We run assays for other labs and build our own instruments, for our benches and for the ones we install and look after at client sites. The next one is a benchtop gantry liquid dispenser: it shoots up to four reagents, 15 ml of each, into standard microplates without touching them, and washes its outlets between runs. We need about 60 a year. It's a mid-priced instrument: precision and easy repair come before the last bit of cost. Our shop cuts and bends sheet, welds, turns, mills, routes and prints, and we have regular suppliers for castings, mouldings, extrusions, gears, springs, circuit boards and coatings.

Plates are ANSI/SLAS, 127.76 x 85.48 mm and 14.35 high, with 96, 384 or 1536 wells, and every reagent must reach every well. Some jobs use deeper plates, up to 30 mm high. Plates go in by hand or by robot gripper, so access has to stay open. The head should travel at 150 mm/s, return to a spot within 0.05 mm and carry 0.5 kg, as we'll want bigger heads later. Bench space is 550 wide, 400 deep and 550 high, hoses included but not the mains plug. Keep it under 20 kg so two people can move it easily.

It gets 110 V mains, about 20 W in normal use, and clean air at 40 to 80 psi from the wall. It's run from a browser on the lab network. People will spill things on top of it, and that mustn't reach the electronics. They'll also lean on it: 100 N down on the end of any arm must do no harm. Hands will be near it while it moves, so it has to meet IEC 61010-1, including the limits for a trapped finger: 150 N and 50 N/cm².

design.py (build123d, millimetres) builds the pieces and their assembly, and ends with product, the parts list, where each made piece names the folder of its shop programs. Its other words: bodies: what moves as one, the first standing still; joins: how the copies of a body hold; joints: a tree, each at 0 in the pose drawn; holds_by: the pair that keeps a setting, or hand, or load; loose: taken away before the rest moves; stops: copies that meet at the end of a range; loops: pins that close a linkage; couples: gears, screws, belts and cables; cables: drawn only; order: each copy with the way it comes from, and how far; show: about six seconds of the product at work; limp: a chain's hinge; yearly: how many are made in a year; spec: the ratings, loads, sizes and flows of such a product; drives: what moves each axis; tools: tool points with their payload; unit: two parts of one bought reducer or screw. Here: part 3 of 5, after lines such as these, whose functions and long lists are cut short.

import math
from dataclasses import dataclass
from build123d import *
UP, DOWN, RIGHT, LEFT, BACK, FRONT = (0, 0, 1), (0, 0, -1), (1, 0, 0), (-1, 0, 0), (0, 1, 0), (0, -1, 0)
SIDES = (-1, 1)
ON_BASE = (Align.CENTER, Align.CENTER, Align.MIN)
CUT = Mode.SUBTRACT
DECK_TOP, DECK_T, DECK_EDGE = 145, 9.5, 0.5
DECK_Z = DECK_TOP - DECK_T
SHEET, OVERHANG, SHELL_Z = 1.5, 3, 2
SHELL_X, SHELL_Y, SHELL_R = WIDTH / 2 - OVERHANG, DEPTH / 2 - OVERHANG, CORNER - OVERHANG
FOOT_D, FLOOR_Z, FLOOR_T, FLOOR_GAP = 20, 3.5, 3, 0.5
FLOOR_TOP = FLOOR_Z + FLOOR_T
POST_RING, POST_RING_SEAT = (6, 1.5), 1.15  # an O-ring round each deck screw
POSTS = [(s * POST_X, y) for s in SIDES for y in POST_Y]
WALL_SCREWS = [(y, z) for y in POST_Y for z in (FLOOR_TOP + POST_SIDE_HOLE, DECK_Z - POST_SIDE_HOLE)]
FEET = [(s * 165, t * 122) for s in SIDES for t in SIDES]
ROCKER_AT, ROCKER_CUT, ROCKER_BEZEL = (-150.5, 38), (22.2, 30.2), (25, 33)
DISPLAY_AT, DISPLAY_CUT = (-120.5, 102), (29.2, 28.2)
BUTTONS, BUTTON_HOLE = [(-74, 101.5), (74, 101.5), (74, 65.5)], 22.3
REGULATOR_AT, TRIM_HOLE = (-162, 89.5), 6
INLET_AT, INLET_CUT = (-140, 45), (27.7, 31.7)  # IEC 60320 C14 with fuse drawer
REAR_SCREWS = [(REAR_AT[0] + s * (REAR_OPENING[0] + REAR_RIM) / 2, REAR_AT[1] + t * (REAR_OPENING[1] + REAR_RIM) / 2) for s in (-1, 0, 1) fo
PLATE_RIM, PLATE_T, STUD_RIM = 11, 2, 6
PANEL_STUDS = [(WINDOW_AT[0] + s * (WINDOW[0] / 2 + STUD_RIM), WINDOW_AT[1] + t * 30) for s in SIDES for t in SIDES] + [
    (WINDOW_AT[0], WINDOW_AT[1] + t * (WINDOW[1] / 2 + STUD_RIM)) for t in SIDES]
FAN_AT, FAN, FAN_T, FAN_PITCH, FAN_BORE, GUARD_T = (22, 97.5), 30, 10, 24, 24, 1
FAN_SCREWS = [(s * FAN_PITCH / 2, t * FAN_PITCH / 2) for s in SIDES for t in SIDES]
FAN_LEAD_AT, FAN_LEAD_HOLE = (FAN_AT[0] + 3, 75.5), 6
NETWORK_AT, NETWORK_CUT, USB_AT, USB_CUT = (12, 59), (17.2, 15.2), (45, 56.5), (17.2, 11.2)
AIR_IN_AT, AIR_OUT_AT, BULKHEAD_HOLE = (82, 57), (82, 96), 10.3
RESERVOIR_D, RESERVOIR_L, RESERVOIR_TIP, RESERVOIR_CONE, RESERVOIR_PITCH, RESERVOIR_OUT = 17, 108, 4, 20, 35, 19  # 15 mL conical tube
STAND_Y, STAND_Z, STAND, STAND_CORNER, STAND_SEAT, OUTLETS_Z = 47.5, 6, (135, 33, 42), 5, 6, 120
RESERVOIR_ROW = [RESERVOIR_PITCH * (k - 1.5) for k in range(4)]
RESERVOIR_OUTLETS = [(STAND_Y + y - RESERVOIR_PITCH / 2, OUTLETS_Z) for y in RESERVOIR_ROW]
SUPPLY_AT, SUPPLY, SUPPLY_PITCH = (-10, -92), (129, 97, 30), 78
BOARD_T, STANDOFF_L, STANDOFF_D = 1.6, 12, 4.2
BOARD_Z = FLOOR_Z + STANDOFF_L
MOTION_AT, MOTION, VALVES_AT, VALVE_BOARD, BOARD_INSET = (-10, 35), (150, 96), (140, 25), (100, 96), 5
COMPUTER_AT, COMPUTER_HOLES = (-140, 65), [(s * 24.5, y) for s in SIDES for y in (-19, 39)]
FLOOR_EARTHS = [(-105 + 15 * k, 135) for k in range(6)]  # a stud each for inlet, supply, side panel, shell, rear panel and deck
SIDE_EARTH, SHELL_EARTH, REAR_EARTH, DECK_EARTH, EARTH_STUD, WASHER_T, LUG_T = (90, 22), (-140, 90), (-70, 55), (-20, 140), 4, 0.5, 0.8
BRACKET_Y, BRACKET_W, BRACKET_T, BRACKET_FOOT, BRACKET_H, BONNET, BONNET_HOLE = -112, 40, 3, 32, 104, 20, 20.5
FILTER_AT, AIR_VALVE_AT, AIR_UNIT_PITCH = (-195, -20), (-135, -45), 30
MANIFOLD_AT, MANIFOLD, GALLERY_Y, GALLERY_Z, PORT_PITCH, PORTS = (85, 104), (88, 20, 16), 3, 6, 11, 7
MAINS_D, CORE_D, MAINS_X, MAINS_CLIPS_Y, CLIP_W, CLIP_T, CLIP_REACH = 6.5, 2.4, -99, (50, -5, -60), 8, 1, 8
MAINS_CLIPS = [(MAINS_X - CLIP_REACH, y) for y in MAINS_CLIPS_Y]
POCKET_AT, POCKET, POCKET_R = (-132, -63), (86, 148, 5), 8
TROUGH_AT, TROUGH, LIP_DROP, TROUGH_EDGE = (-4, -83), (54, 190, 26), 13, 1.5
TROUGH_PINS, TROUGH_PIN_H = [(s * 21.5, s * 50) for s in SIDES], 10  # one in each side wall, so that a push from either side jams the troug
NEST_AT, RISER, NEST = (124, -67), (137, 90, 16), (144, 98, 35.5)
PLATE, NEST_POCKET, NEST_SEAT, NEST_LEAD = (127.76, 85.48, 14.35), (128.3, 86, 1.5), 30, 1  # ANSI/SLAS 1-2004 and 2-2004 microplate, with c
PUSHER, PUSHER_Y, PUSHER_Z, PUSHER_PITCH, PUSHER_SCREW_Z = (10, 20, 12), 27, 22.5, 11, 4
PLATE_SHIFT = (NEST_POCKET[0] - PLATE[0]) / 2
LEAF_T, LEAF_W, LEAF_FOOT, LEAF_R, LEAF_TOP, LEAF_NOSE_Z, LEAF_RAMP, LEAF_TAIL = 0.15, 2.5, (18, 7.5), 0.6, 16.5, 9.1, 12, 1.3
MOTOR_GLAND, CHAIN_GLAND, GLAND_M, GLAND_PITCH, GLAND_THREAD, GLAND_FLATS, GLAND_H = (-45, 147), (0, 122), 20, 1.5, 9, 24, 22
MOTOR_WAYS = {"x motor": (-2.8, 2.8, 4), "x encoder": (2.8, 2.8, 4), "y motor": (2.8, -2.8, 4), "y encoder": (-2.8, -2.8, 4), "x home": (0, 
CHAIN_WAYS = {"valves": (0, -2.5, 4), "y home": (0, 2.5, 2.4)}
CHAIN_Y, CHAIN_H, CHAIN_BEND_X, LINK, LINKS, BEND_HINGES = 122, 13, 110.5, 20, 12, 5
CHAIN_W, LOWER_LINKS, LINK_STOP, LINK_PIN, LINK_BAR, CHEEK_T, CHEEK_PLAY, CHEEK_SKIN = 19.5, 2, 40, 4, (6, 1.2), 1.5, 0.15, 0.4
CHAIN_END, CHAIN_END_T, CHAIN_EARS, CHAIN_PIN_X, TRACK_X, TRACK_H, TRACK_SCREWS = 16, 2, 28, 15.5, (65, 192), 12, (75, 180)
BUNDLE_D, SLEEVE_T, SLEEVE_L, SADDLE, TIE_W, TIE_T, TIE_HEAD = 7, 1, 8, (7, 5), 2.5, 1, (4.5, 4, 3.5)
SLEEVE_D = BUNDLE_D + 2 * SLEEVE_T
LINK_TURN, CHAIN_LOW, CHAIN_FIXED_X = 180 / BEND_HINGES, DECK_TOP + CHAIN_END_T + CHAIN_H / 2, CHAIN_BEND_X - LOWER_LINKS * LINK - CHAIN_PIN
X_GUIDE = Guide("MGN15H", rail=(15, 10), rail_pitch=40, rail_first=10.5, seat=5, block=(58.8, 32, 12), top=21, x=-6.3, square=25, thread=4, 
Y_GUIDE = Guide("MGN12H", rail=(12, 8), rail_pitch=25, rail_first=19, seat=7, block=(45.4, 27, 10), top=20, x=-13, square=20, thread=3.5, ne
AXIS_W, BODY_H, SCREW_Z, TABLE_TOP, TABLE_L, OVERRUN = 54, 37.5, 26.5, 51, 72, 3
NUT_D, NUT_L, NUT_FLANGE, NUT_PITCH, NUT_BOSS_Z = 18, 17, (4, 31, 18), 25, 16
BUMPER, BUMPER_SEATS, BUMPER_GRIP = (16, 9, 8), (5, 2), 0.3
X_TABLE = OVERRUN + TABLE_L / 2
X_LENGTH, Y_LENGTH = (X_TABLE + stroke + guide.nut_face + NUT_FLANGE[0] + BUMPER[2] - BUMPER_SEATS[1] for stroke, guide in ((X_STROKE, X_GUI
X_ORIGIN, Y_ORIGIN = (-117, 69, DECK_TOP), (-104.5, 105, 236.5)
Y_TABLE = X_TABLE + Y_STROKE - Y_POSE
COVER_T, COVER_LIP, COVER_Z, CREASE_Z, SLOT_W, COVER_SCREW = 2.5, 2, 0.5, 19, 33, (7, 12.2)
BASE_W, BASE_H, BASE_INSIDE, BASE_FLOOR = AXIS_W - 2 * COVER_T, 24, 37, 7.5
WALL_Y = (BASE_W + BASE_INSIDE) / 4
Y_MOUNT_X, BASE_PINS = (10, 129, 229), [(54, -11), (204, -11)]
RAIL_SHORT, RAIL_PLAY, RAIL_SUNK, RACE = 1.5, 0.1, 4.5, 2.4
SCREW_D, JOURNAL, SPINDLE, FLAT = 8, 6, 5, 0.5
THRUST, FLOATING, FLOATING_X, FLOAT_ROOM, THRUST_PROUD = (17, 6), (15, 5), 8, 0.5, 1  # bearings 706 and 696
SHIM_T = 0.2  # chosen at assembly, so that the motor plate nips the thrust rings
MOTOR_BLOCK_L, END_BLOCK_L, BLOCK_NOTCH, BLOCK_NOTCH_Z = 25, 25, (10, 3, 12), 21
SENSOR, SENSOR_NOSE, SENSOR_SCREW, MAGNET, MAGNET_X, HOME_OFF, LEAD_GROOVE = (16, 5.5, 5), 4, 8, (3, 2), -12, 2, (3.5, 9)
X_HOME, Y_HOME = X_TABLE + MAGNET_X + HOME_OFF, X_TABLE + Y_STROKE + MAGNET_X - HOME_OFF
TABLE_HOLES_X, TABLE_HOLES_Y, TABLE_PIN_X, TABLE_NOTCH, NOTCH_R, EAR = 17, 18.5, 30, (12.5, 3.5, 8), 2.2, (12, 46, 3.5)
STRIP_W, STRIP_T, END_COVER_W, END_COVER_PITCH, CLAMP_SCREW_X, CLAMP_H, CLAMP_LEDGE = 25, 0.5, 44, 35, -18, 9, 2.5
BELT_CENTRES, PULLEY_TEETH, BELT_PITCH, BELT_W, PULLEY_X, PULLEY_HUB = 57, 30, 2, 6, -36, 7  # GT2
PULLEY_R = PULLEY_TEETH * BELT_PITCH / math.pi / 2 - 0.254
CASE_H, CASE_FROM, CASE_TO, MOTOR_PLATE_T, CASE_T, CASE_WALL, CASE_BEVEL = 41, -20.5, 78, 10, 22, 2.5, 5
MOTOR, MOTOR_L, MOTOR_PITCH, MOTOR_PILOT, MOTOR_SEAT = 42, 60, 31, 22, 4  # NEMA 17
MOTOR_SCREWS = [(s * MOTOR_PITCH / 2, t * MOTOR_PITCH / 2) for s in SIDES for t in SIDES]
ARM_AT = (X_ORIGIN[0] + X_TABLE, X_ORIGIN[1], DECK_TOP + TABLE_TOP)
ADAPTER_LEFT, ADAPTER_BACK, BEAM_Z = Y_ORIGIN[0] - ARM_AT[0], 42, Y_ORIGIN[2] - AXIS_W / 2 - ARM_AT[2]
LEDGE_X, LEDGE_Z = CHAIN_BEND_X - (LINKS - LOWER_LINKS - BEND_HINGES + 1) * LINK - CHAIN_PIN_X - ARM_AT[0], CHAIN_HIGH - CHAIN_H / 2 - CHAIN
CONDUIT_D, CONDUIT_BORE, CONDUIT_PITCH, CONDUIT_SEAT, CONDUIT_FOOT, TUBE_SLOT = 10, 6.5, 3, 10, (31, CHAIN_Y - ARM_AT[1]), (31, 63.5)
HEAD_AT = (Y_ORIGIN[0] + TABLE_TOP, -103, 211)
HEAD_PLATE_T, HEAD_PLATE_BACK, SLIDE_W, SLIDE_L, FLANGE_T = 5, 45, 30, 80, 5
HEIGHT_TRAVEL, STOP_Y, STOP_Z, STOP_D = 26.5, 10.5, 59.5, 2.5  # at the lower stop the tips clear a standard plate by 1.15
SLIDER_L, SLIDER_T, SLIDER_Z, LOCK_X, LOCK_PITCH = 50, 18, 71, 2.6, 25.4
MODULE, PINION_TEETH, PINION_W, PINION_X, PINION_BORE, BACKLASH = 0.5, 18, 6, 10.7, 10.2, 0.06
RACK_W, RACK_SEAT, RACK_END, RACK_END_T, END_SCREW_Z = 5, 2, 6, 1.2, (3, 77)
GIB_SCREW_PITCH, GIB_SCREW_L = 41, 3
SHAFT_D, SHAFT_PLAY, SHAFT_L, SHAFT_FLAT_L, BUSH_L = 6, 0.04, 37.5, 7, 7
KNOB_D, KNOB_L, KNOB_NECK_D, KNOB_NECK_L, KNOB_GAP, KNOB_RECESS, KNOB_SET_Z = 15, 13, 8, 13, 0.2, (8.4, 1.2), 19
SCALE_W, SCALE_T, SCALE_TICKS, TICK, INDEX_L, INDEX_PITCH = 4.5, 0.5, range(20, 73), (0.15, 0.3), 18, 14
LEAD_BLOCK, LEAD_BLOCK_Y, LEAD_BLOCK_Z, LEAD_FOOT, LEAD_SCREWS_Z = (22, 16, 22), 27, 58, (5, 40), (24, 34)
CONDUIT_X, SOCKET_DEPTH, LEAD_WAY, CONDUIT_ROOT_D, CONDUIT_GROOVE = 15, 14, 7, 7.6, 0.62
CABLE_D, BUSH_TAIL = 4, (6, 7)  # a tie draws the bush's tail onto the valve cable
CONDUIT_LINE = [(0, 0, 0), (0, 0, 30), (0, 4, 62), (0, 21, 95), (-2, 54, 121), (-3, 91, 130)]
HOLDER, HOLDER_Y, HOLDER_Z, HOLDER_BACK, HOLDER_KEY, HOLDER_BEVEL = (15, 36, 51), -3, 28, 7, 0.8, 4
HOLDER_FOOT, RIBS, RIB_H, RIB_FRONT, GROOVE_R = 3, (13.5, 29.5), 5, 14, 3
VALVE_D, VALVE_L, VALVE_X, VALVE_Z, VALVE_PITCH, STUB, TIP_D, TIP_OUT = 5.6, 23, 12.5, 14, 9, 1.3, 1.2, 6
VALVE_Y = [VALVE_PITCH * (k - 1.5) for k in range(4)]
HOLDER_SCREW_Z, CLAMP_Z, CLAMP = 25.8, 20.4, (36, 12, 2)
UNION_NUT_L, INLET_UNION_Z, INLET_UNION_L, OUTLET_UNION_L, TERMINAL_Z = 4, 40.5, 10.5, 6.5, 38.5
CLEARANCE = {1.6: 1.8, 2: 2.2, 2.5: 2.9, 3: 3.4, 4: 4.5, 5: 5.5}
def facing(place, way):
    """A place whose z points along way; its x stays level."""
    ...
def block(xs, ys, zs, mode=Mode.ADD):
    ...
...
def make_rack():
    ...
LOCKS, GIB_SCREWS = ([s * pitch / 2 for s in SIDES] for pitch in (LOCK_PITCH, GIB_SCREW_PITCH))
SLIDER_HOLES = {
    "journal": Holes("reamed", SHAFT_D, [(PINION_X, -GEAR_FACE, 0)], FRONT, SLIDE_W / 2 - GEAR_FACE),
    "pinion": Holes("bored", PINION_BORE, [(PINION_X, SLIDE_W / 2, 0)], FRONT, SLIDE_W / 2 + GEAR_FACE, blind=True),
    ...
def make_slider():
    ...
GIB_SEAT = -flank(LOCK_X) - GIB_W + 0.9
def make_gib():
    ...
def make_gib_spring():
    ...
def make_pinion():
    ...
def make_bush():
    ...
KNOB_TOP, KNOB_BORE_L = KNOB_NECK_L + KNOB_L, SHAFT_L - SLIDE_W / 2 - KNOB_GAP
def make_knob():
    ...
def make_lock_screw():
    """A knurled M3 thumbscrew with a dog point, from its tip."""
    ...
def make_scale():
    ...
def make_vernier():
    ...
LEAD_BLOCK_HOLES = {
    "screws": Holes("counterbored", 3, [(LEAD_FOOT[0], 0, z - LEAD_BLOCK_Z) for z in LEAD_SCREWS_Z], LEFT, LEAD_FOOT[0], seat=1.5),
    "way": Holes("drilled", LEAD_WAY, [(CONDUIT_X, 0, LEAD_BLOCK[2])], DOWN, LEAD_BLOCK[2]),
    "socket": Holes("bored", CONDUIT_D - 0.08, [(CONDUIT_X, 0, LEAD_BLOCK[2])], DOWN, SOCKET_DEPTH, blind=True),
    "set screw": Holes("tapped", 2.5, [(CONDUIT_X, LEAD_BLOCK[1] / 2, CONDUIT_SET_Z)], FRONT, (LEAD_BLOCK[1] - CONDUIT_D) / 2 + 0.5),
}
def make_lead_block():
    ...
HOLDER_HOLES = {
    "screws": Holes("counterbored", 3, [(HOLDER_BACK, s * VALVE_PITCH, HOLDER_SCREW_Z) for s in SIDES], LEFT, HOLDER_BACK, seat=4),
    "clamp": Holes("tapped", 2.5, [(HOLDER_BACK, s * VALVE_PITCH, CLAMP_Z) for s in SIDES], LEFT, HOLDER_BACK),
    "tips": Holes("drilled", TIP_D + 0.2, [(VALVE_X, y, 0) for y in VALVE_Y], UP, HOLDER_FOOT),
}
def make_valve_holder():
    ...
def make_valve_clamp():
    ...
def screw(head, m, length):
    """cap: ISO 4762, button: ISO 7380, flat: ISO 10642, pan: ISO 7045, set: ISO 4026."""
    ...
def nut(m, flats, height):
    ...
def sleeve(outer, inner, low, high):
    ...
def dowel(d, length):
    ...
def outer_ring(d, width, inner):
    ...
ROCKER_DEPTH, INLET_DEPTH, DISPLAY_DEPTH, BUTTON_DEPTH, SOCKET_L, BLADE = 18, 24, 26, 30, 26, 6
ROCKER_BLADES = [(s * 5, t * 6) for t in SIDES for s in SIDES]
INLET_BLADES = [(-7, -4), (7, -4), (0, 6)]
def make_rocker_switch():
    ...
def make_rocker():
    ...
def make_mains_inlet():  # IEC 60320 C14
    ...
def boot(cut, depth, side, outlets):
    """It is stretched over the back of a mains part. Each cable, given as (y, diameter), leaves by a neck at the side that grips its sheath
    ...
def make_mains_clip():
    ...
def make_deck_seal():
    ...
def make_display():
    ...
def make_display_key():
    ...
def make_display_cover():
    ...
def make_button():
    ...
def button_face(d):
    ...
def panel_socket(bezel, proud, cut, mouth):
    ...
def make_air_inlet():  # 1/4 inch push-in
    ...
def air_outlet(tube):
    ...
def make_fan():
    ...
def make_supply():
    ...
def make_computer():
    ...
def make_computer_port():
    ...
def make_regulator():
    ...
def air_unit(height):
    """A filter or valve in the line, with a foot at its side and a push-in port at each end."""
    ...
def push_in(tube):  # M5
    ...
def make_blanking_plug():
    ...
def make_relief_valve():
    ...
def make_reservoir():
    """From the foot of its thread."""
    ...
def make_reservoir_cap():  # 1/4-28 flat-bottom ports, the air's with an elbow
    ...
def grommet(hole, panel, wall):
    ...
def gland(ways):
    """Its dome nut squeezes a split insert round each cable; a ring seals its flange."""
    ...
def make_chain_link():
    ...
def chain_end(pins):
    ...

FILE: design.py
def cable_tie(d, saddle=0):
    """Round a bundle along z, with its head toward +y; given the depth of a saddle's underside, round that too."""
    with BuildPart() as tie:
        for t, mode in ((TIE_T, Mode.ADD), (0, CUT)):
            with BuildSketch():
                Circle(d / 2 + t)
                if saddle:
                    with Locations((0, -saddle - t)):
                        Rectangle(SADDLE[1] + 2 * t, saddle - d / 2 + 2 * t + TIE_T, align=(Align.CENTER, Align.MIN))
            extrude(amount=TIE_W / 2, both=True, mode=mode)
        block(span(TIE_HEAD[0]), (d / 2, d / 2 + TIE_HEAD[2]), span(TIE_HEAD[1]))
    return tie.part


def make_microplate():
    """384 wells at 4.5 pitch, ANSI/SLAS 4-2004."""
    with BuildPart() as plate:
        with BuildSketch():
            RectangleRounded(*PLATE[:2], 3.2)
        extrude(amount=2.4)
        block(span(23), span(PLATE[1]), (0, 6.9))
        with BuildSketch():
            RectangleRounded(PLATE[0] - 2.6, PLATE[1] - 2.6, 1.9)
        extrude(amount=PLATE[2] - 0.5)
        block(span(24 * 4.5), span(16 * 4.5), (0, PLATE[2]))  # the wells' raised rims, as one
        with Locations((0, 0, PLATE[2] - 11.5)), GridLocations(4.5, 4.5, 24, 16):
            Box(3.6, 3.6, 11.5, align=ON_BASE, mode=CUT)
    return plate.part

def guide_section(guide, play):
    width, height = guide.rail
    with BuildSketch() as section:
        Rectangle(width + 2 * play, height + play, align=(Align.CENTER, Align.MIN))
        with Locations(*[(s * width / 2, height - RACE) for s in SIDES]):
            Circle(1.2 - play, mode=CUT)
    return section.sketch


def guide_rail(length, guide):
    with BuildPart() as rail:
        extrude(Plane.YZ.offset(RAIL_SHORT) * guide_section(guide, 0), amount=length - 2 * RAIL_SHORT)
        with Locations(*[(x, 0, guide.rail[1]) for x in rail_screws(length, guide)]):
            CounterBoreHole(1.75, 3, RAIL_SUNK)
    return rail.part


def guide_block(guide):
    top = guide.top - guide.seat
    with BuildPart() as runner:
        block(span(guide.block[0]), span(guide.block[1]), (top - guide.block[2], top))
        extrude(Plane.YZ * guide_section(guide, 0.03), amount=guide.block[0], both=True, mode=CUT)
        for x, y in guide_screws(guide):
            rod(3, guide.thread, (x, y, top), DOWN, CUT)
    return runner.part


def make_home_switch():
    """From its sensing spot; the lead leaves toward the motor."""
    with BuildPart() as switch:
        block((-SENSOR_NOSE, SENSOR[0] - SENSOR_NOSE), span(SENSOR[1]), (0, SENSOR[2]))
        rod(CLEARANCE[2], SENSOR[2], (SENSOR_SCREW, 0, 0), mode=CUT)
    return switch.part


THRUST_X = -MOTOR_BLOCK_L - THRUST_PROUD
SCREW_END, THREAD_END = PULLEY_X - 16, THRUST_X - 8.5


def ball_screw(length):
    shoulder, far, seat = THRUST_X + 2 * THRUST[1], length + FLOATING_X, JOURNAL / 2 + 0.003
    with BuildPart() as spindle:
        add(turned((0, SCREW_END), (SPINDLE / 2 - 0.3, SCREW_END), (SPINDLE / 2, SCREW_END + 0.3), (SPINDLE / 2, THREAD_END), (JOURNAL / 2 - 0.4, THREAD_END), (JOURNAL / 2, THREAD_END + 0.4),
                   (JOURNAL / 2, shoulder), (SCREW_D / 2, shoulder), (SCREW_D / 2, far), (seat, far), (seat, far + 6), (seat - 0.4, far + 6.5), (0, far + 6.5)))
        block(span(SPINDLE), (SPINDLE / 2 - FLAT, SPINDLE), (SCREW_END, PULLEY_X), CUT)
    return spindle.part


def make_ball_nut():
    with BuildPart() as ball_nut:
        with BuildSketch():
            Circle(NUT_FLANGE[1] / 2)
            Rectangle(NUT_FLANGE[1] + 1, NUT_FLANGE[2], mode=Mode.INTERSECT)
            with GridLocations(NUT_PITCH, 0, 2, 1):
                Circle(CLEARANCE[3] / 2, mode=CUT)
        extrude(amount=NUT_FLANGE[0])
        rod(NUT_D - 0.03, NUT_L, way=DOWN)
        Cylinder(SCREW_D / 2 + 0.03, 3 * NUT_L, mode=CUT)
    return ball_nut.part


def make_pulley():
    with BuildPart() as pulley:
        with BuildSketch(Plane.XY.offset(PULLEY_HUB + 1)):
            Circle(PULLEY_R)
            with PolarLocations(PULLEY_R - 0.15, PULLEY_TEETH):
                Circle(0.6, mode=CUT)
        extrude(amount=BELT_W + 1)
        rod(14, PULLEY_HUB)
        for z in (PULLEY_HUB, PULLEY_HUB + BELT_W + 2):
            rod(22, 1, (0, 0, z))
        rod(SPINDLE + 0.02, 20, mode=CUT)
        rod(3, 8, (0, 0, PULLEY_HUB / 2), BACK, CUT)
    return pulley.part


def make_belt():
    with BuildPart() as belt:
        with BuildSketch(Plane.YZ), Locations((BELT_CENTRES / 2, 0)):
            SlotCenterToCenter(BELT_CENTRES, 2 * PULLEY_R + 1.6)
            SlotCenterToCenter(BELT_CENTRES, 2 * PULLEY_R, mode=CUT)
        extrude(amount=BELT_W / 2, both=True)
    return belt.part


MOTOR_LEADS, MOTOR_LEAD_OUT, ROTOR = (-52, -42), 35, (25, 8, 40)


def make_motor():
    """Its face lies on z = 0; the encoder is in its back cap, and two cables leave the connector at its side."""
    with BuildPart() as motor:
        with BuildSketch() as face:
            Rectangle(MOTOR, MOTOR)
            chamfer(face.vertices(), 4)
        extrude(amount=2 - MOTOR_L)
        add(turned((0, -MOTOR_L), (16.5, -MOTOR_L), (18.5, 2 - MOTOR_L), (0, 2 - MOTOR_L)))
        with BuildSketch(Plane.XY.offset(-MOTOR_L)), Locations(*[(s * MOTOR / 2, s * MOTOR / 2) for s in SIDES]):
            RectangleRounded(18, 18, 3.5)
        extrude(amount=10, mode=CUT)
        rod(MOTOR_PILOT, 2)
        with BuildSketch(Plane.XY.offset(2 - MOTOR_L)):
            with BuildLine():
                Polyline((-30.5, -15.5), (-27, -15.5), (-27, -12), (-MOTOR / 2, -12), (-MOTOR / 2, 12), (-27, 12), (-27, 15.5), (-30.5, 15.5))
                ThreePointArc((-30.5, 15.5), (-32.5, 0), (-30.5, -15.5))
            make_face()
        extrude(amount=22)
        for z in MOTOR_LEADS:
            rod(7, MOTOR_LEAD_OUT, (0, 0, z), LEFT)
        rod(SPINDLE + 0.06, ROTOR[2] + 8, (0, 0, 2), DOWN, CUT)
        rod(ROTOR[0] + 0.4, ROTOR[2] - ROTOR[1] + 0.2, (0, 0, 0.1 - ROTOR[1]), DOWN, CUT)
        for x, y in MOTOR_SCREWS:
            rod(3, 5, (x, y, 0), DOWN, CUT)
    return motor.part


def make_rotor():
    with BuildPart() as rotor:
        rod(SPINDLE, ROTOR[2] + 29, (0, 0, 24), DOWN)
        rod(ROTOR[0], ROTOR[2] - ROTOR[1], (0, 0, -ROTOR[1]), DOWN)
        block(span(SPINDLE), (SPINDLE / 2 - FLAT, SPINDLE), (8, 24), CUT)
    return rotor.part


VALVE_TOP, TERMINAL_OUT, PLUG_L = VALVE_Z + VALVE_L, 5.5, 14
UNION_TOP, OUTLET_Z = INLET_UNION_Z + INLET_UNION_L, HOLDER_FOOT + UNION_NUT_L


def make_valve():
    """Coil, plunger, spring and seat are sealed inside."""
    with BuildPart() as valve:
        add(sleeve(VALVE_D, 0.6, VALVE_Z, VALVE_TOP))
        add(sleeve(STUB, 0.6, VALVE_Z - 3.5, INLET_UNION_Z + 3))
        block((0.4, TERMINAL_OUT), span(2.6), (VALVE_TOP, TERMINAL_Z + 1))
    return valve.part


def union(length):
    """From the valve's end; the nut screws into the far end."""
    with BuildPart() as coupling:
        add(turned((STUB / 2, 0), (1.7, 0), (1.7, length - 5.5), (2.6, length - 5), (2.6, length - 4), (2.3, length - 4), (2.3, length), (1.5, length),
                   (1.5, length - 3), (0.3, length - 3), (0.3, 3), (STUB / 2, 3)))
        with BuildSketch(Plane.XY.offset(length - 5.5)):
            Circle(3)
            RegularPolygon(2.35, 6, major_radius=False, mode=CUT)
        extrude(amount=1.5, mode=CUT)
    return coupling.part


def make_union_nut():
    ribs = [point for z in (0.6, 1.4, 2.2, 3) for point in ((2, z - 0.2), (1.75, z), (2, z + 0.2))]
    return turned((0.8, -2.6), (1.5, -2.6), (1.5, 0), (2, 0), *ribs, (2, UNION_NUT_L - 0.3), (1.7, UNION_NUT_L), (0.8, UNION_NUT_L))


def make_tip():
    top = OUTLET_Z + 2.6
    return turned((0.1, -TIP_OUT), (TIP_D / 2, -TIP_OUT), (TIP_D / 2, HOLDER_FOOT), (0.8, HOLDER_FOOT), (0.8, top), (0.3, top), (0.3, 1 - TIP_OUT))


def make_valve_plug():
    with BuildPart() as plug:
        block((TERMINAL_OUT - 2, TERMINAL_OUT + PLUG_L - 4), span(5), span(3.6, TERMINAL_Z - 0.2))
        rod(3, PLUG_L, (TERMINAL_OUT, 0, TERMINAL_Z), RIGHT)
        block((0, TERMINAL_OUT), span(2.54), (VALVE_TOP, TERMINAL_Z + 1), CUT)
    return plug.part


def make_clamp_screw():
    with BuildPart() as fastener:
        add(turned((0, -16), (1.25, -16), (1.25, 0), (2.5, 0), (2.5, 1.5), (2, 2), (2, 4), (3.7, 4.4), (3.7, 6.7), (3.3, 7), (0, 7)))
        with BuildSketch(Plane.XY.offset(4)), PolarLocations(3.75, 24):
            Circle(0.3)
        extrude(amount=3, mode=CUT)
    return fastener.part


def make_lead_bush():
    r, bore, tail, top = LEAD_WAY / 2, CABLE_D / 2, BUSH_TAIL[0] / 2, LEAD_BLOCK[2] - SOCKET_DEPTH
    return turned((bore, top), (bore, -BUSH_TAIL[1]), (tail, -BUSH_TAIL[1]), (tail, -1), (r + 1, -1), (r + 1, 0), (r + 0.1, 0), (r + 0.1, top - 1), (r - 0.3, top))


def make_knob_screw():  # DIN 921
    with BuildPart() as fastener:
        add(turned((0, -6), (1.5, -6), (1.5, 0), (4, 0), (4, 1.3), (2.6, 1.9), (0, 2.1)))
        block(span(0.8), span(10), (1.1, 3), CUT)
    return fastener.part


def make_cone_screw():  # ISO 4027
    with BuildPart() as fastener:
        add(turned((0, -4), (0.1, -4), (1.25, -2.85), (1.25, 0), (0, 0)))
        with BuildSketch():
            RegularPolygon(0.65, 6, major_radius=False)
        extrude(amount=-1.2, mode=CUT)
    return fastener.part


def make_conduit():
    start = Vector(CONDUIT_LINE[1])
    arch = Edge.make_spline([Vector(p) for p in CONDUIT_LINE[1:]], tangents=[Vector(UP), Vector(BACK)])
    ribs = round(arch.length / CONDUIT_PITCH)
    stations = [(Vector(0, 0, z * CONDUIT_PITCH), Vector(UP), Vector(UP) * CONDUIT_PITCH) for z in range(round(start.Z / CONDUIT_PITCH))]
    stations += [(arch @ (k / ribs), arch % (k / ribs), arch @ ((k + 1) / ribs) - arch @ (k / ribs)) for k in range(ribs)]
    ring = lambda place, way, d: Wire.make_circle(d / 2, Plane(place, x_dir=Vector(RIGHT) - way * way.X, z_dir=way))
    outer = [ring(place + step * share, way, d) for place, way, step in stations for share, d in ((0, CONDUIT_D), (0.25, CONDUIT_D), (CONDUIT_GROOVE, CONDUIT_ROOT_D))]
    inner = [ring(place, way, CONDUIT_BORE) for place, way, step in stations]
    with BuildPart() as conduit:
        add(Solid.make_loft(outer + [ring(arch @ 1, arch % 1, CONDUIT_D)], ruled=True))
        add(Solid.make_loft(inner + [ring(arch @ 1, arch % 1, CONDUIT_BORE)], ruled=True), mode=CUT)
    return conduit.part


# ================================================================ Places

FLOOR_AT, DECK_AT, ARM, HEAD = Pos(0, 0, FLOOR_Z), Pos(0, 0, DECK_Z), Pos(ARM_AT), Pos(HEAD_AT)
LEFT_WALL = Plane.YZ.offset(-SHELL_X).location
REAR_WALL = Plane.XZ.offset(-SHELL_Y).location
REAR_PANEL = REAR_WALL * Pos(0, 0, -SHEET)
# Where each earth lug lies on bare metal, z away from it: six on the floor, then side panel, shell, rear panel and deck
EARTHS = [Pos(*at, FLOOR_TOP) for at in FLOOR_EARTHS] + [wall * Pos(*at, SHEET) for wall, at in ((LEFT_WALL, SIDE_EARTH), (REAR_WALL, SHELL_EARTH), (REAR_PANEL, REAR_EARTH))] + [
    facing((*DECK_EARTH, DECK_Z), DOWN)]
RISER_AT = Pos(*NEST_AT, DECK_TOP)
ON_RISER = RISER_AT * Pos(0, 0, RISER[2])
PUSHER_AT = ON_RISER * Pos(-NEST[0] / 2 - LEAF_T, PUSHER_Y, PUSHER_Z)
STAND_AT = Pos(SHELL_X, STAND_Y, STAND_Z) * Rot(0, 0, -90)
RESERVOIR_Z = STAND_Z + SHEET - RESERVOIR_CONE * (STAND_SEAT - RESERVOIR_TIP) / (RESERVOIR_D - RESERVOIR_TIP) + RESERVOIR_L
RESERVOIRS = [Pos(SHELL_X + RESERVOIR_OUT, STAND_Y + y, RESERVOIR_Z) for y in RESERVOIR_ROW]
OUTLETS = [facing((SHELL_X, *at), RIGHT) for at in RESERVOIR_OUTLETS]
AXES = [Pos(X_ORIGIN), Plane(Y_ORIGIN, x_dir=FRONT, z_dir=RIGHT).location]
LENGTHS, GUIDES, BASE_HOLES = [X_LENGTH, Y_LENGTH], [X_GUIDE, Y_GUIDE], [X_BASE_HOLES, Y_BASE_HOLES]
HOME_SWITCHES = [a * Pos(x, WALL_Y, BASE_H) for a, x in zip(AXES, (X_HOME, Y_HOME))]
ENDS = [a * Pos(length, 0, 0) for a, length in zip(AXES, LENGTHS)]
TABLES = [a * Pos(x, 0, 0) for a, x in zip(AXES, (X_TABLE, Y_TABLE))]
# The X motor lies behind its axis, the Y motor to the left of its own
DRIVES = [a * Pos(0, 0, SCREW_Z) * Rot(turn, 0, 0) for a, turn in zip(AXES, (0, -90))]
SPINDLES = [d * facing((0, 0, 0), RIGHT) for d in DRIVES]
MOTOR_PLATES = [d * Pos(-MOTOR_BLOCK_L, 0, 0) for d in DRIVES]
MOTORS = [p * facing((0, BELT_CENTRES, 0), LEFT) for p in MOTOR_PLATES]
PULLEYS = [d * facing((PULLEY_X, y, 0), LEFT) for d in DRIVES for y in (0, BELT_CENTRES)]
Y_BRACKET = ARM * Pos(ADAPTER_LEFT, 0, 0)
HEIGHT_RAIL = HEAD * Pos(HEAD_PLATE_T + FLANGE_T, 0, 0)
SLIDER = HEIGHT_RAIL * Pos(0, 0, SLIDER_Z)
PINION = SLIDER * facing((PINION_X, 0, 0), FRONT)
KNOB = PINION * Pos(0, 0, SLIDE_W / 2 + KNOB_GAP)
LEAD_BLOCK_AT = HEAD * Pos(HEAD_PLATE_T, LEAD_BLOCK_Y, LEAD_BLOCK_Z)
CONDUIT_AT = LEAD_BLOCK_AT * Pos(CONDUIT_X, 0, LEAD_BLOCK[2] - SOCKET_DEPTH)
HOLDER_AT = HEIGHT_RAIL * Pos(SLIDER_T, HOLDER_Y, HOLDER_Z)
VALVES = [HOLDER_AT * Pos(VALVE_X, y, 0) for y in VALVE_Y]
MANIFOLD_PLACE = Pos(*MANIFOLD_AT, FLOOR_TOP)
FITTINGS = [MANIFOLD_PLACE * p for p in MANIFOLD_HOLES["feed"].seats() + MANIFOLD_HOLES["ports"].seats()]
REGULATOR = facing((REGULATOR_AT[0], BRACKET_Y + BRACKET_T, REGULATOR_AT[1]), FRONT)
INLET = facing((INLET_AT[0], SHELL_Y, INLET_AT[1]), BACK)
CHAIN_ENDS = [Pos(CHAIN_FIXED_X, CHAIN_Y, DECK_TOP), ARM * Pos(LEDGE_X, CONDUIT_FOOT[1], LEDGE_Z)]
BUNDLES = [end * facing((0, 0, CHAIN_END_T + CHAIN_H / 2), RIGHT) for end in CHAIN_ENDS]
BOARDS = [Pos(*MOTION_AT, BOARD_Z), Pos(*VALVES_AT, BOARD_Z), Pos(*COMPUTER_AT, BOARD_Z)]


def link_turn(k, x=0):
    """The angle of the chain's hinge k with the table at x: the bend rolls along the links at half the table's speed."""
    start = LOWER_LINKS + x / 2 / LINK
    return LINK_TURN * max(0, min(k + 1, start + BEND_HINGES) - max(k, start))


HINGES = [Pos(CHAIN_FIXED_X + CHAIN_PIN_X, CHAIN_Y, CHAIN_LOW)]
for hinge in range(1, LINKS + 1):
    HINGES.append(HINGES[-1] * Pos(LINK, 0, 0) * Rot(0, -link_turn(hinge), 0))


def on_front(at, out=0):
    return facing((at[0], -SHELL_Y - out, at[1]), FRONT)


def on_left(at, out=0):
    return facing((SHEET - SHELL_X - out, *at), LEFT)


def each(frames, places):
    return [frame * place for frame in frames for place in places]


if __name__ == "__main__":
    cap_m3 = {n: screw("cap", 3, n) for n in (6, 8, 10, 12, 16, 20, 30)}
    button_m3 = {n: screw("button", 3, n) for n in (5, 6, 8, 16, 30)}
    flat_m3, set_m3, wall_m5, button_m5 = screw("flat", 3, 8), screw("set", 3, 4), screw("button", 5, 10), screw("button", 5, 12)
    post, cleat, standoff, nut_m3, earth_stud = make_post(), make_cleat(), sleeve(STANDOFF_D, 3, 0, STANDOFF_L), nut(3, 5.5, 2.4), sleeve(EARTH_STUD, 0, 0, 12)
    clinch_nut = turned((1.5, -0.9), (2.1, -0.9), (2.1, 0), (3.15, 0), (3.15, 1.5), (1.5, 1.5))
    x_cover, y_cover, ball_nut, pulley = make_x_side_cover(), make_y_side_cover(), make_ball_nut(), make_pulley()
    motor_block, end_block, motor_plate, motor, rotor = make_motor_block(), make_end_block(), make_motor_plate(), make_motor(), make_rotor()
    end_cap, strip_clamp, table_cover, belt_cover, belt = make_end_cap(), make_strip_clamp(), make_table_cover(), make_belt_cover(), make_belt()
    pin_4x10, valve, union_nut, lock_screw, button, chain_link = dowel(4, 10), make_valve(), make_union_nut(), make_lock_screw(), make_button(), make_chain_link()
    assembly = Compound(children=[
        FLOOR_AT * make_floor(),  # Floor-1
        *[Pos(x, y, FLOOR_Z) * turned((0, -FLOOR_Z), (0.42 * FOOT_D, -FLOOR_Z), (FOOT_D / 2, 0), (0, 0)) for x, y in FEET],  # Foot
        *[Pos(x, y, FLOOR_TOP) * Rot(0, 0, 180 * (x < 0)) * post for x, y in POSTS],  # Post
        *[FLOOR_AT * p * button_m5 for p in FLOOR_HOLES["posts"].seats()],  # Floor screw
        *[Pos(x, y, DECK_Z - POST_RING_SEAT / 2) * Torus(sum(POST_RING) / 2, POST_RING[1] / 2) for x, y in POSTS],  # Post ring
        make_shell(),  # Shell-1
        *[Pos(x, y, z) * Rot(0, turn, 180 * (y > 0)) * cleat for places, z, turn in ((CLEATS, FLOOR_TOP, 0), (TOP_CLEATS, DECK_Z, 180)) for x, y in places],  # Cleat
        *[FLOOR_AT * p * button_m3[5] for p in FLOOR_HOLES["cleats"].seats(-SHEET)],  # Cleat screw
        *[DECK_AT * p * button_m3[6] for p in DECK_HOLES["cleats"].seats(-SHEET)],  # Top cleat screw
        *[facing((s * SHELL_X, y, z), (s, 0, 0)) * wall_m5 for s in SIDES for y, z in WALL_SCREWS],  # Wall screw
        *[REAR_WALL * Pos(*at, SHEET) * clinch_nut for at in REAR_SCREWS],  # Rear nut
        REAR_PANEL * make_rear_panel(),  # Rear panel-1
        *[facing((x, SHELL_Y + SHEET, z), BACK) * button_m3[5] for x, z in REAR_SCREWS],  # Rear screw
        LEFT_WALL * make_side_panel(),  # Side panel-1
        *[LEFT_WALL * Pos(at) * sleeve(3, 0, 0, 8) for at in PANEL_STUDS],  # Panel stud
        LEFT_WALL * Pos(0, 0, SHEET) * make_connector_plate(),  # Connector plate-1
        *[LEFT_WALL * Pos(*at, SHEET + PLATE_T) * nut_m3 for at in PANEL_STUDS],  # Panel nut
        *[LEFT_WALL * Pos(*FAN_AT, SHEET + PLATE_T) * Pos(at) * clinch_nut for at in FAN_SCREWS],  # Clinch nut
        on_left(FAN_AT) * make_fan(),  # Fan-1
        on_left(FAN_AT, FAN_T) * make_fan_guard(),  # Fan guard-1
        *[on_left(FAN_AT, FAN_T + GUARD_T) * Pos(at) * button_m3[16] for at in FAN_SCREWS],  # Fan screw
        on_left(FAN_LEAD_AT) * grommet(FAN_LEAD_HOLE, PLATE_T, 1.2),  # Fan grommet-1
        on_left(NETWORK_AT) * panel_socket((20, 17.5), 4.5, NETWORK_CUT, (12, 9)),  # Network socket-1
        on_left(USB_AT) * panel_socket((20, 14), 6.5, USB_CUT, (12.5, 5.2)),  # USB socket-1
        on_left(AIR_IN_AT) * make_air_inlet(),  # Air inlet-1
        on_left(AIR_OUT_AT) * air_outlet(4),  # Air outlet-1
        *[p * air_outlet(3.2) for p in OUTLETS],  # Reservoir outlet
        *[p * nut(10, 14, 3) for p in [LEFT_WALL * Pos(*at, SHEET + PLATE_T) for at in (AIR_IN_AT, AIR_OUT_AT)] + each(OUTLETS, [Pos(0, 0, -SHEET - 3)])],  # Bulkhead nut
        *[facing((x - SHEET, y, z), LEFT) * clinch_nut for x, y, z in SHELL_HOLES["rack"].places],  # Reservoir rack nut
        STAND_AT * make_reservoir_rack(),  # Reservoir rack-1
        *[p * button_m3[5] for p in SHELL_HOLES["rack"].seats(-SHEET)],  # Reservoir rack screw
        *[p * make_reservoir() for p in RESERVOIRS],  # Reservoir
        *[p * make_reservoir_cap() for p in RESERVOIRS],  # Reservoir cap
        on_front(ROCKER_AT) * make_rocker_switch(),  # Mains switch-1
        on_front(ROCKER_AT) * make_rocker(),  # Rocker-1
        on_front(DISPLAY_AT) * make_display(),  # Pressure display-1
        *[on_front(DISPLAY_AT, 5) * Pos(6.5 * (k - 1.5), -8.5) * make_display_key() for k in range(4)],  # Display key
        on_front(DISPLAY_AT) * make_display_cover(),  # Display cover-1
        *[on_front(at) * button for at in BUTTONS[:2]],  # Button
        on_front(BUTTONS[0]) * button_face(19.4),  # Button face-1
        on_front(BUTTONS[2]) * button,  # Stop button-1
        on_front(BUTTONS[2]) * button_face(19.4),  # Stop face-1
        on_front(BUTTONS[1]) * button_face(13.6),  # Start face-1
        on_front(BUTTONS[1]) * sleeve(19.4, 13.6, 1, 2.8),  # Start ring-1
        *[facing((x, SHEET - SHELL_Y, z), BACK) * nut(22, 25, 3) for x, z in BUTTONS],  # Button nut
        INLET * make_mains_inlet(),  # Mains inlet-1
        INLET * boot(INLET_CUT, INLET_DEPTH, -1, [(INLET_BLADES[0][1], MAINS_D), (INLET_BLADES[2][1], CORE_D)]),  # Inlet boot-1
        on_front(ROCKER_AT) * boot(ROCKER_CUT, ROCKER_DEPTH, 1, [(y, MAINS_D) for x, y in ROCKER_BLADES[::2]]),  # Switch boot-1
        *[Pos(x, y, FLOOR_TOP) * make_mains_clip() for x, y in MAINS_CLIPS],  # Mains clip
        *[FLOOR_AT * p * button_m3[5] for p in FLOOR_HOLES["mains clips"].seats(-2 * CLIP_T)],  # Mains clip screw
        *[p * Pos(0, 0, -FLOOR_T) * earth_stud for p in EARTHS[:6]],  # Earth stud
        *[p * Pos(0, 0, -SHEET) * earth_stud for p in EARTHS[6:9]],  # Wall earth stud
        *[p * sleeve(8, 4.3, 0, WASHER_T) for p in EARTHS],  # Toothed washer
        *[p * sleeve(10, 4.3, WASHER_T, WASHER_T + LUG_T) for p in EARTHS],  # Earth lug
        *[p * Pos(0, 0, WASHER_T + LUG_T) * nut(EARTH_STUD, 7, 5) for p in EARTHS[:9]],  # Earth nut
        EARTHS[9] * Pos(0, 0, WASHER_T + LUG_T) * screw("button", EARTH_STUD, 6),  # Earth screw-1
        Pos(*SUPPLY_AT, FLOOR_TOP) * make_supply(),  # Power supply-1
        *[FLOOR_AT * p * button_m3[6] for p in FLOOR_HOLES["supply"].seats()],  # Supply screw
        *[Pos(x, y, FLOOR_Z) * standoff for x, y, z in FLOOR_HOLES["boards"].places],  # Standoff
        BOARDS[0] * make_motion_board(),  # Motion board-1
        BOARDS[1] * make_valve_board(),  # Valve board-1
        *[Pos(x, y, BOARD_Z + BOARD_T) * button_m3[6] for x, y, z in FLOOR_HOLES["boards"].places],  # Board screw
        *[Pos(x, y, FLOOR_Z) * sleeve(STANDOFF_D, 2.5, 0, STANDOFF_L) for x, y, z in FLOOR_HOLES["computer"].places],  # Computer standoff
        BOARDS[2] * make_computer(),  # Computer-1
        *[BOARDS[2] * Pos(18 * k, -34, BOARD_T) * make_computer_port() for k in (-1, 0, 1)],  # Computer port

        *[Pos(x, y, BOARD_Z + BOARD_T) * screw("pan", 2.5, 6) for x, y, z in FLOOR_HOLES["computer"].places],  # Computer screw
        Pos(REGULATOR_AT[0], BRACKET_Y, FLOOR_TOP) * make_regulator_bracket(),  # Regulator bracket-1
        *[FLOOR_AT * p * button_m3[6] for p in FLOOR_HOLES["bracket"].seats()],  # Bracket screw
        REGULATOR * make_regulator(),  # Regulator-1
        REGULATOR * Pos(0, 0, BRACKET_T) * nut(BONNET, 24, 4),  # Regulator nut-1
        Pos(*FILTER_AT, FLOOR_TOP) * air_unit(22),  # Air filter-1
        Pos(*AIR_VALVE_AT, FLOOR_TOP) * air_unit(34),  # Air valve-1
        *[FLOOR_AT * p * cap_m3[8] for p in FLOOR_HOLES["air units"].seats(-4)[:4]],  # Air unit screw
        MANIFOLD_PLACE * make_manifold(),  # Manifold-1
        *[MANIFOLD_PLACE * p * cap_m3[20] for p in MANIFOLD_HOLES["screws"].seats()],  # Manifold screw
        *[p * push_in(4) for p in FITTINGS[:3]],  # Air fitting
        *[p * push_in(3.2) for p in FITTINGS[3:-1]],  # Reservoir fitting
        FITTINGS[-1] * make_relief_valve(),  # Relief valve-1
        MANIFOLD_PLACE * MANIFOLD_HOLES["plug"].seats()[0] * make_blanking_plug(),  # Manifold plug-1

        DECK_AT * make_deck(),  # Deck-1
        DECK_AT * make_deck_seal(),  # Deck seal-1
        *[DECK_AT * p * screw("flat", 5, 20) for p in DECK_HOLES["posts"].seats()],  # Deck screw
        Pos(*MOTOR_GLAND, DECK_TOP) * gland(MOTOR_WAYS),  # Motor gland-1
        Pos(*CHAIN_GLAND, DECK_TOP) * gland(CHAIN_WAYS),  # Chain gland-1
        *[DECK_AT * p * dowel(4, PIN_SEAT + TROUGH_PIN_H) for p in DECK_HOLES["trough pins"].seats(PIN_SEAT)],  # Trough pin
        Pos(*TROUGH_AT, DECK_TOP) * make_trough(),  # Trough-1
        Pos(*POCKET_AT, DECK_TOP - POCKET[2]) * make_bath(),  # Bath-1
        *[on * p * pin_4x10 for on, holes in ((DECK_AT, DECK_HOLES), (RISER_AT, RISER_HOLES)) for p in holes["nest pins"].seats(PIN_SEAT)],  # Nest pin
        RISER_AT * make_riser(),  # Riser-1
        *[RISER_AT * p * cap_m3[16] for p in RISER_HOLES["screws"].seats()],  # Riser screw
        ON_RISER * make_nest(),  # Nest-1
        *[ON_RISER * p * cap_m3[20] for p in NEST_HOLES["screws"].seats()],  # Nest screw
        PUSHER_AT * make_plunger_block(),  # Plunger block-1
        *[PUSHER_AT * p * cap_m3[12] for p in PUSHER_HOLES["screws"].seats()],  # Plunger block screw
        PUSHER_AT * make_plate_spring(),  # Plate spring-1
        ON_RISER * Pos(PLATE_SHIFT, 0, NEST_SEAT) * make_microplate(),  # Microplate-1
        Pos(0, CHAIN_Y, DECK_TOP) * make_chain_track(),  # Chain track-1
        *[Pos(0, CHAIN_Y, DECK_TOP) * p * screw("flat", 2.5, 6) for p in TRACK_HOLES["screws"].seats()],  # Track screw
        CHAIN_ENDS[0] * chain_end(True),  # Chain end-1
        *[p * chain_link for p in HINGES[:-1]],  # Chain link
        CHAIN_ENDS[1] * chain_end(False),  # Chain moving end-1
        *[p * button_m3[6] for p in each(CHAIN_ENDS, [Pos(*at, CHAIN_END_T) for at in CHAIN_SCREWS])],  # Chain screw
        *[p * sleeve(SLEEVE_D, BUNDLE_D, *span(SLEEVE_L)) for p in BUNDLES],  # Bundle sleeve
        *[p * cable_tie(SLEEVE_D, CHAIN_H / 2 - TIE_T) for p in BUNDLES],  # Chain tie

        AXES[0] * make_x_base(),  # X base-1
        AXES[1] * make_y_base(),  # Y base-1
        *[p * pin_4x10 for p in each(AXES, [Pos(*at, -4) for at in BASE_PINS])],  # Base pin
        *[AXES[0] * p * cap_m3[10] for p in X_BASE_HOLES["mount"].seats()],  # X mount screw
        AXES[0] * Pos(0, 0, X_GUIDE.seat) * guide_rail(X_LENGTH, X_GUIDE),  # X rail-1
        AXES[1] * Pos(0, 0, Y_GUIDE.seat) * guide_rail(Y_LENGTH, Y_GUIDE),  # Y rail-1
        TABLES[0] * Pos(X_GUIDE.x, 0, X_GUIDE.seat) * guide_block(X_GUIDE),  # X guide block-1
        TABLES[1] * Pos(Y_GUIDE.x, 0, Y_GUIDE.seat) * guide_block(Y_GUIDE),  # Y guide block-1
        *[AXES[0] * p * cap_m3[10] for p in X_BASE_HOLES["rail"].seats(RAIL_SUNK - X_GUIDE.rail[1])],  # X rail screw
        *[AXES[1] * p * cap_m3[8] for p in Y_BASE_HOLES["rail"].seats(RAIL_SUNK - Y_GUIDE.rail[1])],  # Y rail screw
        SPINDLES[0] * ball_screw(X_LENGTH),  # X ball screw-1
        SPINDLES[1] * ball_screw(Y_LENGTH),  # Y ball screw-1
        TABLES[0] * facing((X_GUIDE.nut_face, 0, SCREW_Z), RIGHT) * ball_nut,  # X ball nut-1
        TABLES[1] * facing((Y_GUIDE.nut_face, 0, SCREW_Z), RIGHT) * ball_nut,  # Y ball nut-1
        TABLES[0] * make_x_table(),  # X table-1
        TABLES[1] * make_y_table(),  # Y table-1
        *[t * p * sleeve(MAGNET[0], 0, 0, MAGNET[1]) for t, guide in zip(TABLES, GUIDES) for p in table_holes(guide)["magnet"].seats(MAGNET[1])],  # Magnet
        *[t * p * cap_m3[10] for t, guide in zip(TABLES, GUIDES) for p in table_holes(guide)["flange"].seats(-NUT_FLANGE[0])],  # Nut screw
        *[t * p * cap_m3[GUIDE_SCREW_L] for t, guide in zip(TABLES, GUIDES) for p in table_holes(guide)["guide"].seats()],  # Guide screw
        *[a * p * dowel(3, 8) for a, holes in zip(AXES, BASE_HOLES) for end in ("motor end pins", "far end pins") for p in holes[end].seats(5)],  # End pin
        *[p * motor_block for p in AXES],  # Motor block
        *[p * cap_m3[30] for p in each(AXES, MOTOR_BLOCK_HOLES["screws"].seats())],  # Motor block screw
        *[p * end_block for p in ENDS],  # End block
        *[p * cap_m3[30] for p in each(ENDS, END_BLOCK_HOLES["screws"].seats())],  # End block screw
        *[p * Pos(0, 0, z) * sleeve(*BUMPER[:2], 0, BUMPER[2]) for p, length in zip(SPINDLES, LENGTHS) for z in (-BUMPER_SEATS[0], length + BUMPER_SEATS[1] - BUMPER[2])],  # Bumper
        *[p * make_home_switch() for p in HOME_SWITCHES],  # Home switch
        *[p * Pos(SENSOR_SCREW, 0, SENSOR[2]) * screw("pan", 2, 10) for p in HOME_SWITCHES],  # Switch screw
        *[p * Pos(0, 0, THRUST_X + 2 * THRUST[1]) * sleeve(THRUST[0] - 0.1, 14, 0, SHIM_T) for p in SPINDLES],  # Shim
        *[p * Pos(0, 0, THRUST_X + k * THRUST[1]) * outer_ring(*THRUST, 9.6) for p in SPINDLES for k in range(2)],  # Thrust outer ring
        *[p * Pos(0, 0, THRUST_X + k * THRUST[1]) * sleeve(9.5, JOURNAL, 0, THRUST[1]) for p in SPINDLES for k in range(2)],  # Thrust inner ring
        *[p * Pos(0, 0, length + FLOATING_X) * outer_ring(*FLOATING, 9) for p, length in zip(SPINDLES, LENGTHS)],  # End outer ring
        *[p * Pos(0, 0, length + FLOATING_X) * sleeve(8.9, JOURNAL, 0, FLOATING[1]) for p, length in zip(SPINDLES, LENGTHS)],  # End inner ring
        *[p * facing((0, 0, THRUST_X), DOWN) * nut(JOURNAL, 10, 7) for p in SPINDLES],  # Locknut
        *[p * motor_plate for p in MOTOR_PLATES],  # Motor plate
        *[p * cap_m3[12] for p in each(MOTOR_PLATES, MOTOR_PLATE_HOLES["screws"].seats())],  # Motor plate screw
        *[p * motor for p in MOTORS],  # Motor
        *[p * rotor for p in MOTORS],  # Rotor
        *[p * cap_m3[10] for p in each(MOTORS, [Pos(*at, MOTOR_PLATE_T - MOTOR_SEAT) for at in MOTOR_SCREWS])],  # Motor screw
        *[p * pulley for p in PULLEYS],  # Pulley
        *[p * facing((0, SPINDLE / 2 - FLAT + 4, PULLEY_HUB / 2), BACK) * set_m3 for p in PULLEYS],  # Pulley screw
        *[p * Pos(PULLEY_X - PULLEY_HUB - 1.5 - BELT_W / 2, 0, 0) * belt for p in DRIVES],  # Belt
        *[p * Pos(-MOTOR_PLATE_T, 0, 0) * belt_cover for p in MOTOR_PLATES],  # Belt cover
        *[p * button_m3[30] for p in each(MOTOR_PLATES, MOTOR_PLATE_HOLES["case"].seats(-CASE_T))],  # Belt cover screw
        *[AXES[0] * Pos(X_LENGTH / 2, 0, 0) * Rot(0, 0, turn) * x_cover for turn in (180, 0)],  # X side cover
        *[AXES[1] * Pos(Y_LENGTH / 2, 0, 0) * Rot(0, 0, turn) * y_cover for turn in (180, 0)],  # Y side cover
        *[a * p * flat_m3 for a, holes in zip(AXES, BASE_HOLES) for side in ("near side", "far side") for p in holes[side].seats(-COVER_T)],  # Side cover screw
        AXES[0] * Pos(0, 0, BODY_H) * make_x_strip(),  # X strip-1
        AXES[1] * Pos(0, 0, BODY_H) * make_y_strip(),  # Y strip-1
        *[p * Pos(0, 0, STRIP_TOP) * strip_clamp for p in AXES],  # Strip clamp
        *[p * cap_m3[8] for p in each(AXES, MOTOR_BLOCK_HOLES["clamp"].seats(-STRIP_T - CLAMP_LEDGE))],  # Strip clamp screw
        *[p * end_cap for p in ENDS],  # End cap
        *[p * screw("flat", 3, 10) for p in each(ENDS, CAP_HOLES["screws"].seats())],  # End cap screw
        *[p * Pos(0, 0, TABLE_TOP - EAR[2]) * table_cover for p in TABLES],  # Table cover
        *[p * flat_m3 for p in each(TABLES, TABLE_HOLES["cover"].seats(-TABLE_COVER_T))],  # Table cover screw
        *[p * dowel(3, 12) for p in each(TABLES, TABLE_HOLES["pins"].seats(4))],  # Table pin

        ARM * make_adapter(),  # Adapter-1
        *[ARM * p * screw("cap", 4, 16) for p in ADAPTER_HOLES["screws"].seats()],  # Adapter screw
        *[ARM * p * dowel(3, 8) for p in ADAPTER_HOLES["bracket pins"].seats(4)],  # Leg pin
        Y_BRACKET * make_y_bracket(),  # Y bracket-1
        *[Y_BRACKET * p * screw("flat", 5, 16) for p in Y_BRACKET_HOLES["leg"].seats()],  # Leg screw
        *[Y_BRACKET * p * button_m5 for p in Y_BRACKET_HOLES["axis"].seats()],  # Y mount screw
        Y_BRACKET * Y_BRACKET_HOLES["under motor"].seats()[0] * screw("flat", 5, 12),  # Y sunk screw-1
        ARM * make_cable_anchor(),  # Cable anchor-1
        *[ARM * p * cap_m3[12] for p in ANCHOR_HOLES["screws"].seats()],  # Anchor screw
        *[ARM * p * sleeve(4, 3, -5, 0) for p in ANCHOR_HOLES["inserts"].seats()],  # Anchor insert

        HEAD * make_head_plate(),  # Head plate-1
        *[HEAD * p * screw("flat", 4, 12) for p in HEAD_PLATE_HOLES["table"].seats()],  # Head plate screw
        LEAD_BLOCK_AT * make_lead_block(),  # Lead block-1
        *[LEAD_BLOCK_AT * p * cap_m3[8] for p in LEAD_BLOCK_HOLES["screws"].seats()],  # Lead block screw
        LEAD_BLOCK_AT * Pos(CONDUIT_X, 0, 0) * make_lead_bush(),  # Lead bush-1
        LEAD_BLOCK_AT * Pos(CONDUIT_X, 0, -BUSH_TAIL[1] / 2) * cable_tie(BUSH_TAIL[0]),  # Lead tie-1
        CONDUIT_AT * make_conduit(),  # Conduit-1
        LEAD_BLOCK_AT * LEAD_BLOCK_HOLES["set screw"].seats()[0] * make_cone_screw(),  # Conduit screw-1
        HEIGHT_RAIL * make_height_rail(),  # Height rail-1
        *[HEIGHT_RAIL * p * cap_m3[6] for p in HEIGHT_RAIL_HOLES["screws"].seats()],  # Height rail screw
        HEIGHT_RAIL * Pos(RACK_SEAT, 0, 0) * make_rack(),  # Rack-1
        *[HEIGHT_RAIL * p * screw("pan", 2, 6) for p in HEIGHT_RAIL_HOLES["rack"].seats(-RACK_END_T)],  # Rack screw
        HEIGHT_RAIL * facing((-FLANGE_T / 2, -SLIDE_W / 2, 0), FRONT) * make_scale(),  # Scale-1
        *[HEIGHT_RAIL * p * screw("pan", 2, 4) for p in HEIGHT_RAIL_HOLES["scale"].seats(-SCALE_T)],  # Scale screw
        SLIDER * make_slider(),  # Slider-1
        SLIDER * make_gib(),  # Gib-1
        *[SLIDER * facing((LOCK_X, GIB_SEAT, z), FRONT) * lock_screw for z in LOCKS],  # Lock screw
        *[SLIDER * facing((LOCK_X, GIB_SEAT, z), FRONT) * make_gib_spring() for z in GIB_SCREWS],  # Gib spring
        *[SLIDER * p * screw("set", 3, GIB_SCREW_L) for p in SLIDER_HOLES["gib"].seats()],  # Gib screw
        SLIDER * SLIDER_HOLES["stop"].seats(SLIDER_HOLES["stop head"].depth)[0] * screw("cap", STOP_D, 16),  # Stop screw-1
        SLIDER * facing((LOCK_X, -SLIDE_W / 2, 0), FRONT) * make_vernier(),  # Vernier-1
        *[SLIDER * p * screw("pan", 1.6, 3) for p in SLIDER_HOLES["index"].seats(-SCALE_T)],  # Vernier screw
        PINION * make_pinion(),  # Pinion-1
        PINION * Pos(0, 0, -SLIDE_W / 2) * make_bush(),  # Bush-1
        KNOB * make_knob(),  # Knob-1
        KNOB * facing((0, SHAFT_D / 2 - FLAT + 4, KNOB_SET_Z), BACK) * set_m3,  # Knob set screw-1
        KNOB * Pos(0, 0, KNOB_TOP - KNOB_RECESS[1]) * make_knob_screw(),  # Knob screw-1
        HOLDER_AT * make_valve_holder(),  # Valve holder-1
        *[HOLDER_AT * p * cap_m3[8] for p in HOLDER_HOLES["screws"].seats()],  # Holder screw
        *[p * valve for p in VALVES],  # Valve
        *[p * Pos(0, 0, INLET_UNION_Z) * union(INLET_UNION_L) for p in VALVES],  # Inlet union
        *[p * facing((0, 0, OUTLET_Z + OUTLET_UNION_L), DOWN) * union(OUTLET_UNION_L) for p in VALVES],  # Outlet union
        *[p * facing((0, 0, z), way) * union_nut for z, way in ((UNION_TOP, UP), (OUTLET_Z, DOWN)) for p in VALVES],  # Union nut
        *[p * make_tip() for p in VALVES],  # Tip
        *[p * make_valve_plug() for p in VALVES],  # Valve plug
        HOLDER_AT * facing((VALVE_X + VALVE_D / 2, 0, CLAMP_Z), RIGHT) * make_valve_clamp(),  # Valve clamp-1
        *[HOLDER_AT * facing((VALVE_X + VALVE_D / 2 + CLAMP[2], s * VALVE_PITCH, CLAMP_Z), RIGHT) * make_clamp_screw() for s in SIDES],  # Clamp screw
    ])


# ================================================================ Product

def n(name, *numbers):
    return [f"{name}-{k}" for k in numbers]


def all_of(name, count):
    return n(name, *range(1, count + 1))


def of_axis(k, name, count=1):
    """The copies that belong to X (k = 0) or Y (k = 1)."""
    return n(name, *range(k * count + 1, (k + 1) * count + 1))


def point(place, *at):
    return [round(v, 2) for v in (place * Pos(*at or (0, 0, 0))).position]


def heading(place, way):
    return [round(b - a, 4) for a, b in zip(place.position, (place * Pos(way)).position)]


def made(name, material, finish, **more):
    return {name: {"folder": name.lower().replace(" ", "_"), "material": material, "finish": finish, **more}}


def bought(what, finish, material, grams, **more):
    return {"bought": what, "finish": finish, "material": material, "grams": grams, **more}


def thread(d, pitch, start, end, male=True):
    return {"male": male, "d": d, "pitch": pitch, "from": list(start), "to": list(end)}


def tapped(table):
    return [thread(h.size, h.pitch, p, Vector(p) + Vector(h.way) * h.depth, False) for h in table.values() if h.kind == "tapped" for p in h.places]


ALU, PROFILE, STAINLESS, RACEWAY = "aluminium 6061-T6", "aluminium 6063-T6", "stainless steel 303", "hardened stainless steel 440C"
PALE, BLACK, BLACK_ANODISED, SILVER, BLACK_PLASTIC = "#d3d3dc paint", "#141416 paint", "#141416 anodised", "aluminium", "black plastic"
